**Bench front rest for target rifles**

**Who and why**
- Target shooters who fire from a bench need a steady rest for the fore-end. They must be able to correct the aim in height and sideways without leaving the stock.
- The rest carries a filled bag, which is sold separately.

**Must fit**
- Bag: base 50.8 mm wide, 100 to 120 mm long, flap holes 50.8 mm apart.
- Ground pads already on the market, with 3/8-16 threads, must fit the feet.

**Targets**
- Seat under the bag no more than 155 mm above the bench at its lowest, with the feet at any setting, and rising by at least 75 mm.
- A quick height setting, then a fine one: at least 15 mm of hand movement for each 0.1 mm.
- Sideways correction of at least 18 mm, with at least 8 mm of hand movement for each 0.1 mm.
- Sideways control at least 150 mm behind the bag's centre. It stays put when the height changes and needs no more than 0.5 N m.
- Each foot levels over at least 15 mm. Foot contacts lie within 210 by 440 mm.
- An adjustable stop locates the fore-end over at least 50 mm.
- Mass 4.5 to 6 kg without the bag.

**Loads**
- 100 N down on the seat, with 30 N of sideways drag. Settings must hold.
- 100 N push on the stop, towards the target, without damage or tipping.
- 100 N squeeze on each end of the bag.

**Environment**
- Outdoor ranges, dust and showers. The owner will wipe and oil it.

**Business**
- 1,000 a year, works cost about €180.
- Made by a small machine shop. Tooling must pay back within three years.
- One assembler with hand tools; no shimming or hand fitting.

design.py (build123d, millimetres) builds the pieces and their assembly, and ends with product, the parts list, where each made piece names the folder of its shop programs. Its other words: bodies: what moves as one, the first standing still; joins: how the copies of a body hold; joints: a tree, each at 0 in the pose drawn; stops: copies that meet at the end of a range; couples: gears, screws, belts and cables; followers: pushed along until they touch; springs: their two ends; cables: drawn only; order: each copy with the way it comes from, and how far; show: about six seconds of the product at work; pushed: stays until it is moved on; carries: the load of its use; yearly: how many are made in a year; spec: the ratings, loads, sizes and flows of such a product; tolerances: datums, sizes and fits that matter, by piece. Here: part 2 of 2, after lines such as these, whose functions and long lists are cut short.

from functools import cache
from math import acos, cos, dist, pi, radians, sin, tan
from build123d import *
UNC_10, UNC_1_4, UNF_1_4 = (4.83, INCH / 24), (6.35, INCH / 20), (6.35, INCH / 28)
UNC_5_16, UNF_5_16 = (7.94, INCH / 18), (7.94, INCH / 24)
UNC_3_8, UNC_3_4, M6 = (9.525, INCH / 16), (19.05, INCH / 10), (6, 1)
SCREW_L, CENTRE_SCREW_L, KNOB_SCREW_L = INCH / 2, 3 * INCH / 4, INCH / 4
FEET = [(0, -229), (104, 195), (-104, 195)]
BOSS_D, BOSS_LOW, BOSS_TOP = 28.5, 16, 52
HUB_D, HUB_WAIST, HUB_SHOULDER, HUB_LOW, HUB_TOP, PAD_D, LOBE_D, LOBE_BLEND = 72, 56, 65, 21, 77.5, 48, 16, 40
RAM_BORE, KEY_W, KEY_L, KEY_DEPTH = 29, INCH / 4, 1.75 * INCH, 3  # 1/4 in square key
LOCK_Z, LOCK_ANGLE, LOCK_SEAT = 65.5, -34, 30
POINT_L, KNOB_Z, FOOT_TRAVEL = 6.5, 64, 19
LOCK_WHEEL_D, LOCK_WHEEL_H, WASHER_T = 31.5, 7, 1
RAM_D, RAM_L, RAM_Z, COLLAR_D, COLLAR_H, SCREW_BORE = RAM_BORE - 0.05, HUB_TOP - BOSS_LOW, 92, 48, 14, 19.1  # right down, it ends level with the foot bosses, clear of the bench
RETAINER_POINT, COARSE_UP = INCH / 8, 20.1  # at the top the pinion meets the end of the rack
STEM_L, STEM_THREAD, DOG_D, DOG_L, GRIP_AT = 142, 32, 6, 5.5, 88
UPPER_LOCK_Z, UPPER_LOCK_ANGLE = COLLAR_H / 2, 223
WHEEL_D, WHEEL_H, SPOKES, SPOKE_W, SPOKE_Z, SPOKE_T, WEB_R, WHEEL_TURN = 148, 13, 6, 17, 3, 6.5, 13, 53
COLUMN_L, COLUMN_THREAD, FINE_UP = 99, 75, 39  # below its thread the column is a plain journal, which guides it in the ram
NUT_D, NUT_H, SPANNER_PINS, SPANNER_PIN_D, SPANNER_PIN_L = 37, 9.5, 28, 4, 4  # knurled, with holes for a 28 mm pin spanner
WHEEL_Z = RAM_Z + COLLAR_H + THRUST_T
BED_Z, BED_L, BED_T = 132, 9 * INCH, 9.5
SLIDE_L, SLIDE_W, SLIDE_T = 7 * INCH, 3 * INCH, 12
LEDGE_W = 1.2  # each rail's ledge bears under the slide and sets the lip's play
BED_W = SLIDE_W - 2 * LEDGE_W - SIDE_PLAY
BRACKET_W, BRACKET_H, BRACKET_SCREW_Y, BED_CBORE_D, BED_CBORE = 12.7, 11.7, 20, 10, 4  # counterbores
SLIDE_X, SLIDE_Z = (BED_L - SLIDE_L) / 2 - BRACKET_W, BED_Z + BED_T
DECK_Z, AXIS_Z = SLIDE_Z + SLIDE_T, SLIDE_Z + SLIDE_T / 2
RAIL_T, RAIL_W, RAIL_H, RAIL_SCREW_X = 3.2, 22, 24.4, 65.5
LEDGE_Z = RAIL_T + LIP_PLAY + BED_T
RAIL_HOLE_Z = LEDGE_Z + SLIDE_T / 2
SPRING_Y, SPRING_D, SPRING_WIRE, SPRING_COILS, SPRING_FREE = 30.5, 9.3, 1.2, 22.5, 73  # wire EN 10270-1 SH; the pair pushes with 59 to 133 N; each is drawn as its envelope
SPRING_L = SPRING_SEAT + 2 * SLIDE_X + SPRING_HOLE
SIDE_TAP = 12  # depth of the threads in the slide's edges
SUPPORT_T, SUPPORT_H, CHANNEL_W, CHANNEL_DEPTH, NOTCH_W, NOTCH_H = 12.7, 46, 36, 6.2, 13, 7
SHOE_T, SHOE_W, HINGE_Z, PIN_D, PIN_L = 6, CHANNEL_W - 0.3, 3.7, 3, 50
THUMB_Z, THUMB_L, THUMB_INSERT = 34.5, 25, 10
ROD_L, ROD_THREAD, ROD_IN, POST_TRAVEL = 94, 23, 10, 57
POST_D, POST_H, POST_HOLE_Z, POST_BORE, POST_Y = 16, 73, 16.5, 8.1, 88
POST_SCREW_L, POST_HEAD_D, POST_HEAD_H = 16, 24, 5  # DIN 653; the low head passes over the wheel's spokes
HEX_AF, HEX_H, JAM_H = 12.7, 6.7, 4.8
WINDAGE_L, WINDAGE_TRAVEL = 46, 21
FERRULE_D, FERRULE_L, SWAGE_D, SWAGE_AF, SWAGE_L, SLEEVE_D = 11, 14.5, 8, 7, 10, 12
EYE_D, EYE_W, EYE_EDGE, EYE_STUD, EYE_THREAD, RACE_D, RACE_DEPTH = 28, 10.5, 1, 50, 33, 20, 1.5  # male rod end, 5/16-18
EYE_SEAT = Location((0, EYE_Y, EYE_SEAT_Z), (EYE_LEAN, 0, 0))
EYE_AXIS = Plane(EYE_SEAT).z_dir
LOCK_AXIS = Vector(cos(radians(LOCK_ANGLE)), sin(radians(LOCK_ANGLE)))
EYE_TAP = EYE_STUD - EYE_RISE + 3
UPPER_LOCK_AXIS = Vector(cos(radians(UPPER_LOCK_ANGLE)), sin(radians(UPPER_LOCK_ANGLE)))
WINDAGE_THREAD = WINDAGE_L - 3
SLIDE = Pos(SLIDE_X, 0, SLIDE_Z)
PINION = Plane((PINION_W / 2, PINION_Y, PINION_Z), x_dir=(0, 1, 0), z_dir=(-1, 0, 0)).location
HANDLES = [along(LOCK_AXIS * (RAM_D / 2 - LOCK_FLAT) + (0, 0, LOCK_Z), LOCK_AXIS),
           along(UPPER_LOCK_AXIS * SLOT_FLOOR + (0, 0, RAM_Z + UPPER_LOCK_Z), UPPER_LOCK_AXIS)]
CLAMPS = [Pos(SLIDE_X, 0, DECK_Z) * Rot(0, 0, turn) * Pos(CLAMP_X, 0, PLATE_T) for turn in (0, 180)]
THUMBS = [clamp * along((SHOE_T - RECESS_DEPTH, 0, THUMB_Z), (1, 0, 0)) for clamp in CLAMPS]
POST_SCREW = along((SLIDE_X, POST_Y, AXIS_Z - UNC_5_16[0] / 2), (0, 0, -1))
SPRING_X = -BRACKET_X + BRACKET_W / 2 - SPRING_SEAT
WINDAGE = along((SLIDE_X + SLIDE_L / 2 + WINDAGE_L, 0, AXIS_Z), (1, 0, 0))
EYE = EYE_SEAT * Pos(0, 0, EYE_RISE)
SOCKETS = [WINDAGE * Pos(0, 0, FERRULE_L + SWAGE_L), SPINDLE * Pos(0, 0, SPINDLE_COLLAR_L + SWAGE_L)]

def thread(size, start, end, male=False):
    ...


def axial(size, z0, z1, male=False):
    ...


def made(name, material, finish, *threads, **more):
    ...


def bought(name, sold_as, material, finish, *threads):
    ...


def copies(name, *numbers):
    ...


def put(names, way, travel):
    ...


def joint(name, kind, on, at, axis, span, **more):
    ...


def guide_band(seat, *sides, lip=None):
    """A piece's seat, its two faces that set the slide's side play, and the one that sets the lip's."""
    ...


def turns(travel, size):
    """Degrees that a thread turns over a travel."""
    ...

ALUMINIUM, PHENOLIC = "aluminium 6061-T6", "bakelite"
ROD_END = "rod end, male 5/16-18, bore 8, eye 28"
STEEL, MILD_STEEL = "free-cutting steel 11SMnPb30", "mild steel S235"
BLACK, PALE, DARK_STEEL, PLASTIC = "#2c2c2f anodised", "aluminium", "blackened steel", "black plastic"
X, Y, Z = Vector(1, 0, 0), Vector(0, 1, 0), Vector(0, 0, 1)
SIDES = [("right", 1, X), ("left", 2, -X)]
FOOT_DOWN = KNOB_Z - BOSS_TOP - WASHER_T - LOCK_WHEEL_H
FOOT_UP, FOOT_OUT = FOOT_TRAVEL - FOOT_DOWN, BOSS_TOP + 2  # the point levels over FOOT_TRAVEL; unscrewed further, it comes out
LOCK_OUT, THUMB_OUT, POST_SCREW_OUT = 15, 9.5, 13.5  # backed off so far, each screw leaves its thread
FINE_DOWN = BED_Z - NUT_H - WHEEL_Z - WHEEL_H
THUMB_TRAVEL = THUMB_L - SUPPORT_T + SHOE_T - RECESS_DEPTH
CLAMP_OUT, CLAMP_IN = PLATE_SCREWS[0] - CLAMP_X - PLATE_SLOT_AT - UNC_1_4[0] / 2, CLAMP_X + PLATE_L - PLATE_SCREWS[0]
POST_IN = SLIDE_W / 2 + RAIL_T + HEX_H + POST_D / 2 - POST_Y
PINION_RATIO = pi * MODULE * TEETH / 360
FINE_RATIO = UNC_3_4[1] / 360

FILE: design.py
LOOP = [["frame", [88, -199, 88], [0.9, -0.43, 0]], ["frame", [240, -243, 87], [1, 0, 0.05]],
        ["frame", [317, -160, 109], [-0.1, 1, 0.2]], ["slide", [262, -40, 133], [-0.72, 0.68, 0.17]]]

product = {
    "name": "Windage shooting rest",
    "yearly": 1000,

    "pieces": {
        **made("Base", "aluminium A356", "#55565a paint", *[thread(UNC_3_8, (*foot, BOSS_LOW), (*foot, BOSS_TOP)) for foot in FEET],
               thread(UNC_3_8, LOCK_AXIS * RAM_BORE / 2 + Z * LOCK_Z, LOCK_AXIS * LOCK_SEAT + Z * LOCK_Z), thread(UNC_5_16, EYE_SEAT.position, EYE_SEAT.position - EYE_AXIS * EYE_TAP)),
        **made("Levelling screw", STEEL, DARK_STEEL, axial(UNC_3_8, POINT_L, KNOB_Z, True)),
        **made("Cross knob", PHENOLIC, PLASTIC),
        **made("Lock wheel", ALUMINIUM, PALE, axial(UNC_3_8, 0, LOCK_WHEEL_H)),
        **made("Ram", STEEL, "steel", thread(UNC_3_8, UPPER_LOCK_AXIS * SCREW_BORE / 2 + Z * UPPER_LOCK_Z, UPPER_LOCK_AXIS * COLLAR_D / 2 + Z * UPPER_LOCK_Z)),
        **made("Pinion", "steel C45", DARK_STEEL),
        **made("Pinion shaft", STEEL, "zinc steel"),
        **made("Pinion knob", PHENOLIC, PLASTIC),
        **made("Lock stem", STEEL, "chrome", axial(UNC_3_8, DOG_L, STEM_THREAD, True)),
        **made("Lock grip", PHENOLIC, PLASTIC),
        **made("Thrust ring", "PTFE", "white plastic"),
        **made("Mariner wheel", "brass CC754S", "chrome", axial(UNC_3_4, 0, WHEEL_H)),
        **made("Elevation screw", STEEL, "steel", axial(UNC_3_4, -COLUMN_THREAD, 0, True)),
        **made("Spanner nut", STEEL, "zinc steel", axial(UNC_3_4, 0, NUT_H)),
        **made("Slide base", ALUMINIUM, BLACK),
        **made("Screw bracket", ALUMINIUM, BLACK, thread(UNF_5_16, (-BRACKET_W / 2, 0, SLIDE_T / 2), (BRACKET_W / 2, 0, SLIDE_T / 2))),
        **made("Spring bracket", ALUMINIUM, BLACK),
        **made("Slide", ALUMINIUM, BLACK, thread(UNC_5_16, (0, SLIDE_W / 2, SLIDE_T / 2), (0, SLIDE_W / 2 - SIDE_TAP, SLIDE_T / 2))),
        **made("Fore rail", ALUMINIUM, BLACK),
        **made("Aft rail", ALUMINIUM, BLACK),
        **made("Return spring", "spring steel", "zinc steel"),
        **made("Bag bar", MILD_STEEL, DARK_STEEL),
        **made("Adjusting plate", ALUMINIUM, PALE),
        **made("Clamp support", ALUMINIUM, PALE, thread(UNF_1_4, (CHANNEL_DEPTH, 0, THUMB_Z), (SUPPORT_T, 0, THUMB_Z))),
        **made("Clamp shoe", ALUMINIUM, PALE),
        **made("Thumb screw", STEEL, DARK_STEEL, axial(UNF_1_4, 0, THUMB_L, True)),
        **made("Thumb knob", PHENOLIC, PLASTIC),
        **made("Stop rod", STEEL, "zinc steel", axial(UNC_5_16, 0, ROD_THREAD, True)),
        **made("Stop post", "acetal (POM)", "white plastic", axial(M6, 0, POST_HOLE_Z - POST_BORE / 2)),
        **made("Windage screw", MILD_STEEL, "zinc steel", axial(UNF_5_16, -WINDAGE_L, WINDAGE_THREAD - WINDAGE_L, True), set=True),
        **made("Knob spindle", MILD_STEEL, "zinc steel", set=True),
        **made("Windage knob", ALUMINIUM, "#a4a4a6 anodised"),
        **bought("Foot washer", "PTFE washer 3/8", "PTFE", "white plastic"),
        **bought("Knob washer", "PTFE washer 5/16", "PTFE", "white plastic"),
        **bought("Key", "parallel key 1/4 x 1/4 x 1-3/4, round ends", "steel C45", "steel"),
        **bought("Retaining screw", "dog point set screw 1/4-20 x 1/2, self-locking, nylon patch", "steel", DARK_STEEL, axial(UNC_1_4, RETAINER_POINT, SCREW_L, True)),
        **bought("Knob screw", "cup point set screw 10-24 x 1/4, self-locking, nylon patch", "steel", DARK_STEEL, axial(UNC_10, 0, KNOB_SCREW_L, True)),
        **bought("Centre screw", "flat head cap screw 3/8-16 x 3/4", "steel", DARK_STEEL, axial(UNC_3_8, -6, -CENTRE_SCREW_L, True)),
        **bought("Support screw", "flat head machine screw 10-24 x 1/2, hex drive", "steel", DARK_STEEL, axial(UNC_10, -3, -SCREW_L, True)),
        **bought("Bracket screw", "button head cap screw 10-24 x 1/2", "steel", DARK_STEEL, axial(UNC_10, 0, -SCREW_L, True)),
        **bought("Rail screw", "button head cap screw 10-24 x 1/2", "steel", DARK_STEEL, axial(UNC_10, 0, -SCREW_L, True)),
        **bought("Bar screw", "button head cap screw 1/4-20 x 1/2", "steel", DARK_STEEL, axial(UNC_1_4, 0, -SCREW_L, True)),
        **bought("Plate screw", "button head cap screw 1/4-20 x 1/2", "steel", DARK_STEEL, axial(UNC_1_4, 0, -SCREW_L, True)),
        **bought("Rod nut", "hex nut 5/16-18", "steel", "zinc steel", axial(UNC_5_16, 0, HEX_H)),
        **bought("Jam nut", "hex jam nut 5/16-18", "steel", "zinc steel", axial(UNC_5_16, 0, JAM_H)),
        **bought("Roll pin", "slotted spring pin ISO 8752 3 x 50", "spring steel", DARK_STEEL),
        **bought("Shaft core", "flexible shaft core 5 mm, in a braided PVC sleeve", "steel", "steel"),
        **bought("Post screw", "knurled thumb screw DIN 653 M6 x 16, low, head 24 x 5", "steel", DARK_STEEL, axial(M6, 0, POST_SCREW_L, True)),
        **bought("Knob eye", ROD_END, "steel", "chrome", axial(UNC_5_16, -EYE_STUD, EYE_THREAD - EYE_STUD, True)),
        **bought("Eye ball", ROD_END, "bearing steel", "steel"),
    },

    "bodies": {
        "frame": [],
        **{f"foot {n}": [f"Levelling screw-{n}", f"Cross knob-{n}"] for n in (1, 2, 3)},
        **{f"foot lock {n}": [f"Lock wheel-{n}"] for n in (1, 2, 3)},
        "pinion": ["Pinion-1", "Pinion shaft-1", "Pinion knob-1"],
        "ram lock": ["Lock stem-1", "Lock grip-1"],
        "ram": ["Ram-1", "Key-1", "Thrust ring-1"],
        "column lock": ["Lock stem-2", "Lock grip-2"],
        "wheel": ["Mariner wheel-1"],
        "column": ["Elevation screw-1", "Spanner nut-1", "Slide base-1", "Centre screw-1", "Screw bracket-1", "Spring bracket-1", *copies("Bracket screw", 1, 2, 3, 4)],
        "slide": ["Slide-1", "Fore rail-1", "Aft rail-1", "Stop rod-1", "Rod nut-1", *copies("Rail screw", 1, 2, 3, 4), *copies("Bag bar", 1, 2),
                  *copies("Bar screw", *range(1, 9)), *copies("Plate screw", 1, 2, 3, 4)],
        **{f"{side} clamp": [f"Adjusting plate-{n}", f"Clamp support-{n}", f"Roll pin-{n}", *copies("Support screw", 2 * n - 1, 2 * n)] for side, n, _ in SIDES},
        **{f"{side} shoe": [f"Clamp shoe-{n}"] for side, n, _ in SIDES},
        **{f"{side} thumb": [f"Thumb screw-{n}", f"Thumb knob-{n}"] for side, n, _ in SIDES},
        "post": ["Stop post-1"],
        "post lock": ["Post screw-1"],
        "windage screw": ["Windage screw-1", "Shaft core-1"],
        "windage knob": ["Windage knob-1", "Knob spindle-1", "Shaft core-2", "Knob screw-1", "Knob washer-1", "Eye ball-1"],
    },

    "joins": [
        *[[f"Cross knob-{n}", f"Levelling screw-{n}", "overmould"] for n in (1, 2, 3)],
        *[[f"Lock grip-{n}", f"Lock stem-{n}", "overmould"] for n in (1, 2)],
        *[[f"Thumb knob-{n}", f"Thumb screw-{n}", "overmould"] for n in (1, 2)],
        *[[f"Roll pin-{n}", f"Clamp support-{n}", "press"] for n in (1, 2)],
        ["Pinion knob-1", "Pinion shaft-1", "overmould"],
        ["Pinion-1", "Pinion shaft-1", "press"],
        ["Windage screw-1", "Shaft core-1", "crimp"],
        ["Knob spindle-1", "Shaft core-2", "crimp"],
    ],
    "joints": [
        *[joint(f"foot {n}", "screw", "frame", (*foot, 0), Z, [-turns(FOOT_DOWN, UNC_3_8), turns(FOOT_OUT, UNC_3_8)], pitch=UNC_3_8[1], lifted=True, comes_out=True,
                after={f"foot lock {n}": turns(FOOT_DOWN, UNC_3_8)}, holds_by=[f"Lock wheel-{n}", f"Foot washer-{n}"]) for n, foot in enumerate(FEET, 1)],
        *[joint(f"foot lock {n}", "screw", f"foot {n}", (*foot, BOSS_TOP), Z, [-turns(FOOT_UP, UNC_3_8), turns(FOOT_DOWN, UNC_3_8)], pitch=UNC_3_8[1],
                after={f"foot {n}": turns(FOOT_UP, UNC_3_8)}) for n, foot in enumerate(FEET, 1)],
        joint("ram lock", "screw", "frame", HANDLES[0].position, LOCK_AXIS, [0, turns(LOCK_OUT, UNC_3_8)], pitch=UNC_3_8[1], comes_out=True),
        joint("pinion", "hinge", "frame", PINION.position, X, [(HUB_TOP - RAM_Z) / PINION_RATIO, COARSE_UP / PINION_RATIO], after={"ram lock": 90}, holds_by=["Lock stem-1", "Ram-1"]),
        joint("ram", "slide", "frame", (0, 0, HUB_TOP), Z, [HUB_TOP - RAM_Z, COARSE_UP], after={"ram lock": 90}, holds_by=["Lock stem-1", "Ram-1"]),
        joint("column lock", "screw", "ram", HANDLES[1].position, UPPER_LOCK_AXIS, [0, turns(LOCK_OUT, UNC_3_8)], pitch=UNC_3_8[1], comes_out=True),
        joint("wheel", "hinge", "ram", (0, 0, WHEEL_Z), -Z, [-FINE_DOWN / FINE_RATIO, FINE_UP / FINE_RATIO], after={"column lock": 90}, lifts_off=True),
        joint("column", "slide", "ram", (0, 0, WHEEL_Z), Z, [-FINE_DOWN, FINE_UP], after={"column lock": 90}, holds_by=["Lock stem-2", "Elevation screw-1"]),
        joint("windage knob", "hinge", "frame", EYE.position, X, [0, turns(WINDAGE_TRAVEL, UNF_5_16)]),  # the ball also tilts with the shaft
        joint("windage screw", "screw", "column", WINDAGE.position, -X, [0, turns(WINDAGE_TRAVEL, UNF_5_16)], pitch=UNF_5_16[1]),  # backed off past 0 it leaves the slide and unscrews
        joint("slide", "slide", "column", SLIDE.position, -X, [0, WINDAGE_TRAVEL]),
        *[joint(f"{side} clamp", "slide", "slide", CLAMPS[n - 1].position, -out, [-CLAMP_OUT, CLAMP_IN], comes_out=True,
                holds_by=[f"Plate screw-{2 * n}", f"Adjusting plate-{n}"]) for side, n, out in SIDES],  # set far in, the inner screw clamps instead
        *[joint(f"{side} thumb", "screw", f"{side} clamp", THUMBS[n - 1].position, -out, [-turns(THUMB_OUT, UNF_1_4), turns(THUMB_TRAVEL, UNF_1_4)],
                pitch=UNF_1_4[1], comes_out=True) for side, n, out in SIDES],
        *[joint(f"{side} shoe", "hinge", f"{side} clamp", (CLAMPS[n - 1] * Pos(SHOE_T / 2, 0, HINGE_Z)).position, out.cross(Z), [0, 97], holds_by="load")
          for side, n, out in SIDES],  # the bag pushes a shoe back; without one it can fold down on the slide
        joint("post lock", "screw", "post", POST_SCREW.position, -Z, [0, turns(POST_SCREW_OUT, M6)], pitch=M6[1], comes_out=True),
        joint("post", "slide", "slide", (SLIDE_X, POST_Y, AXIS_Z), Y, [POST_IN, POST_IN + POST_TRAVEL], after={"post lock": 180}, comes_out=True, holds_by=["Post screw-1", "Stop rod-1"]),
    ],
    "stops": [
        {"joint": "ram", "at": HUB_TOP - RAM_Z, "between": ["Ram-1", "Base-1"]},
        {"joint": "ram", "at": COARSE_UP, "between": ["Ram-1", "Pinion-1"]},
        {"joint": "column", "at": -FINE_DOWN, "between": ["Spanner nut-1", "Mariner wheel-1"]},
        {"joint": "column", "at": FINE_UP, "between": ["Elevation screw-1", "Lock stem-2"]},
        {"joint": "slide", "at": 0, "between": ["Slide-1", "Screw bracket-1"]},
        {"joint": "slide", "at": WINDAGE_TRAVEL, "between": ["Slide-1", "Spring bracket-1"]},
        *[{"joint": f"{side} clamp", "at": -CLAMP_OUT, "between": [f"Adjusting plate-{n}", f"Plate screw-{2 * n - 1}"]} for side, n, _ in SIDES],
        {"joint": "post", "at": POST_IN, "between": ["Stop post-1", "Rod nut-1"]},
    ],
    "couples": [
        {"follows": "ram", "drive": "pinion", "ratio": PINION_RATIO, "between": ["Ram-1", "Pinion-1"]},
        {"follows": "column", "drive": "wheel", "ratio": FINE_RATIO, "between": ["Elevation screw-1", "Mariner wheel-1"]},
        {"follows": "windage screw", "drive": "windage knob", "ratio": 1, "cable": True},  # the shaft is twisted, not pulled, so the loop's shape doesn't change the ratio
    ],
    "followers": [
        {"joint": "slide", "between": ["Slide-1", "Windage screw-1"], "toward": -1},
        *[{"joint": f"{side} shoe", "between": [f"Clamp shoe-{n}", f"Thumb screw-{n}"], "pushed": True} for side, n, _ in SIDES],
    ],
    "springs": [{"copy": f"Return spring-{n}", "from": ["column", [SPRING_X, y, AXIS_Z]], "to": ["slide", [SPRING_X + SPRING_L, y, AXIS_Z]]}
                for n, y in ((1, -SPRING_Y), (2, SPRING_Y))],
    "cables": [  # the flexible shaft between its sockets
        {"d": SLEEVE_D, "finish": "#cfd0d2 plastic",
         "through": [["windage knob", list(SOCKETS[1].position), [1, 0, 0]], *LOOP, ["windage screw", list(SOCKETS[0].position), [-1, 0, 0]]]}],
    "order": [
        put(["Base-1"], Z, 50),
        put(copies("Foot washer", 1, 2, 3), Z, 20),
        *[step for n in (1, 2, 3) for step in (
            {"group": f"foot {n}", "steps": [{"put": [f"Levelling screw-{n}"]}, put([f"Cross knob-{n}"], Z, 25), put([f"Lock wheel-{n}"], -Z, 65)]},
            put([f"@foot {n}"], Z, 60))],
        {"group": "ram", "steps": [{"put": ["Ram-1"]}, put(["Key-1"], Y, 10)]},
        put(["@ram"], Z, 60),
        {"group": "pinion", "steps": [{"put": ["Pinion shaft-1"]}, put(["Pinion-1"], X, 25), put(["Pinion knob-1"], -X, 25)]},  # pressed on the shaft's bare shoulder, then moulded
        put(["@pinion"], -X, 60),
        put(["Retaining screw-1"], Z, 14),
        put(["Thrust ring-1"], Z, 10),
        {"group": "slide", "steps": [  # each rail is pushed up to its ledge and tightened
            {"put": ["Slide-1"]}, put(["Fore rail-1"], -Y, 25), put(["Aft rail-1"], Y, 25),
            put(copies("Rail screw", 1, 2), -Y, 15), put(copies("Rail screw", 3, 4), Y, 15)]},
        {"group": "column", "steps": [
            {"put": ["Elevation screw-1"]}, put(["Mariner wheel-1"], Z, 30), put(["Spanner nut-1"], Z, 15), put(["Slide base-1"], Z, 10), put(["Centre screw-1"], Z, 25),
            put(["Spring bracket-1"], Z, 10), put(copies("Bracket screw", 1, 2), -Z, 20), put(copies("Return spring", 1, 2), X, 15),
            put(["@slide"], X, 200),  # a bar clamp holds it back against the springs, so that the screw bracket goes on unloaded
            put(["Screw bracket-1"], X, 20), put(copies("Bracket screw", 3, 4), -Z, 20)]},
        put(["@column"], Z, 80),
        *[step for n, axis in ((1, LOCK_AXIS), (2, UPPER_LOCK_AXIS)) for step in (
            {"group": f"handle {n}", "steps": [{"put": [f"Lock stem-{n}"]}, put([f"Lock grip-{n}"], axis, 60)]},
            put([f"@handle {n}"], axis, 30))],
        *[step for side, n, out in SIDES for step in (
            {"group": f"{side} thumb", "steps": [{"put": [f"Thumb screw-{n}"]}, put([f"Thumb knob-{n}"], out, 15)]},
            {"group": f"{side} clamp", "steps": [
                {"put": [f"Clamp support-{n}"]}, put([f"Clamp shoe-{n}"], -out, 10), put([f"Roll pin-{n}"], Y, 55),
                put([f"Adjusting plate-{n}"], -Z, 10), put(copies("Support screw", 2 * n - 1, 2 * n), -Z, 15)]},
            put(copies("Plate screw", 2 * n - 1, 2 * n), Z, 15),
            {"put": [f"@{side} clamp"], "path": [list(out * -45), [0, 0, 60]]},
            put([f"@{side} thumb"], out, 15))],
        put(copies("Bag bar", 1, 2), Z, 60),
        put(copies("Bar screw", *range(1, 9)), Z, 15),
        {"group": "stop rod", "steps": [{"put": ["Stop rod-1"]}, put(["Rod nut-1"], -Y, 25)]},
        put(["@stop rod"], Y, 20),
        put(["Stop post-1"], Y, 50),
        put(["Post screw-1"], -Z, 15),
        {"group": "knob eye", "steps": [
            {"put": ["Knob eye-1", "Eye ball-1"]}, put(["Jam nut-2"], -EYE_AXIS, 25), put(["Jam nut-1"], -EYE_AXIS, 20)]},
        put(["@knob eye"], EYE_AXIS, 20),
        *[step for n, fitting in ((1, "Windage screw-1"), (2, "Knob spindle-1")) for step in (
            {"group": f"shaft end {n}", "steps": [{"put": [f"Shaft core-{n}"]}, put([fitting], -X, 20)]},
            put([f"@shaft end {n}"], X, 40))],
        put(["Knob washer-1"], -X, 25),
        put(["Windage knob-1"], -X, 25),
        put(["Knob screw-1"], Y, 25),
    ],
    "show": [
        {"move": {"ram lock": 90, "column lock": 90}, "seconds": 0.5},
        {"move": {"pinion": 150}, "seconds": 1},
        {"move": {"ram lock": 0, "wheel": 1440}, "seconds": 1.5},
        {"move": {"windage knob": 6480}, "seconds": 2},
        {"move": {"right thumb": 2880, "left thumb": 2880, "column lock": 0}, "seconds": 1},
    ],
    "tolerances": {
        "Slide": guide_band((0, 0, 0), (0, -SLIDE_W / 2, SLIDE_T / 2), (SLIDE_L / 4, SLIDE_W / 2, SLIDE_T / 2)),
        "Slide base": guide_band((BED_L / 4, 0, BED_T), (0, -BED_W / 2, BED_T / 2), (0, BED_W / 2, BED_T / 2), lip=(BED_L / 4, 0, 0)),
        **{rail: guide_band((0, RAIL_T + LEDGE_W / 2, LEDGE_Z), (SLIDE_L / 4, RAIL_T, RAIL_HOLE_Z), (0, RAIL_T + LEDGE_W, LEDGE_Z / 2), lip=(0, RAIL_W / 2, RAIL_T))
           for rail in ("Fore rail", "Aft rail")},
    },
    "carries": [{"on": ["Slide-1"], "newtons": 100}],
    "spec": {"grams": 5600, "loads": [{"on": "Stop post-1", "newtons": 100, "way": [0, 1, 0]}],
             "work": [{"drive": "windage knob", "by": "hand", "out": "slide", "travel": WINDAGE_TRAVEL, "newtons": 30},
                      {"drive": "wheel", "by": "hand", "out": "column", "travel": FINE_DOWN + FINE_UP, "newtons": 100}]},
}
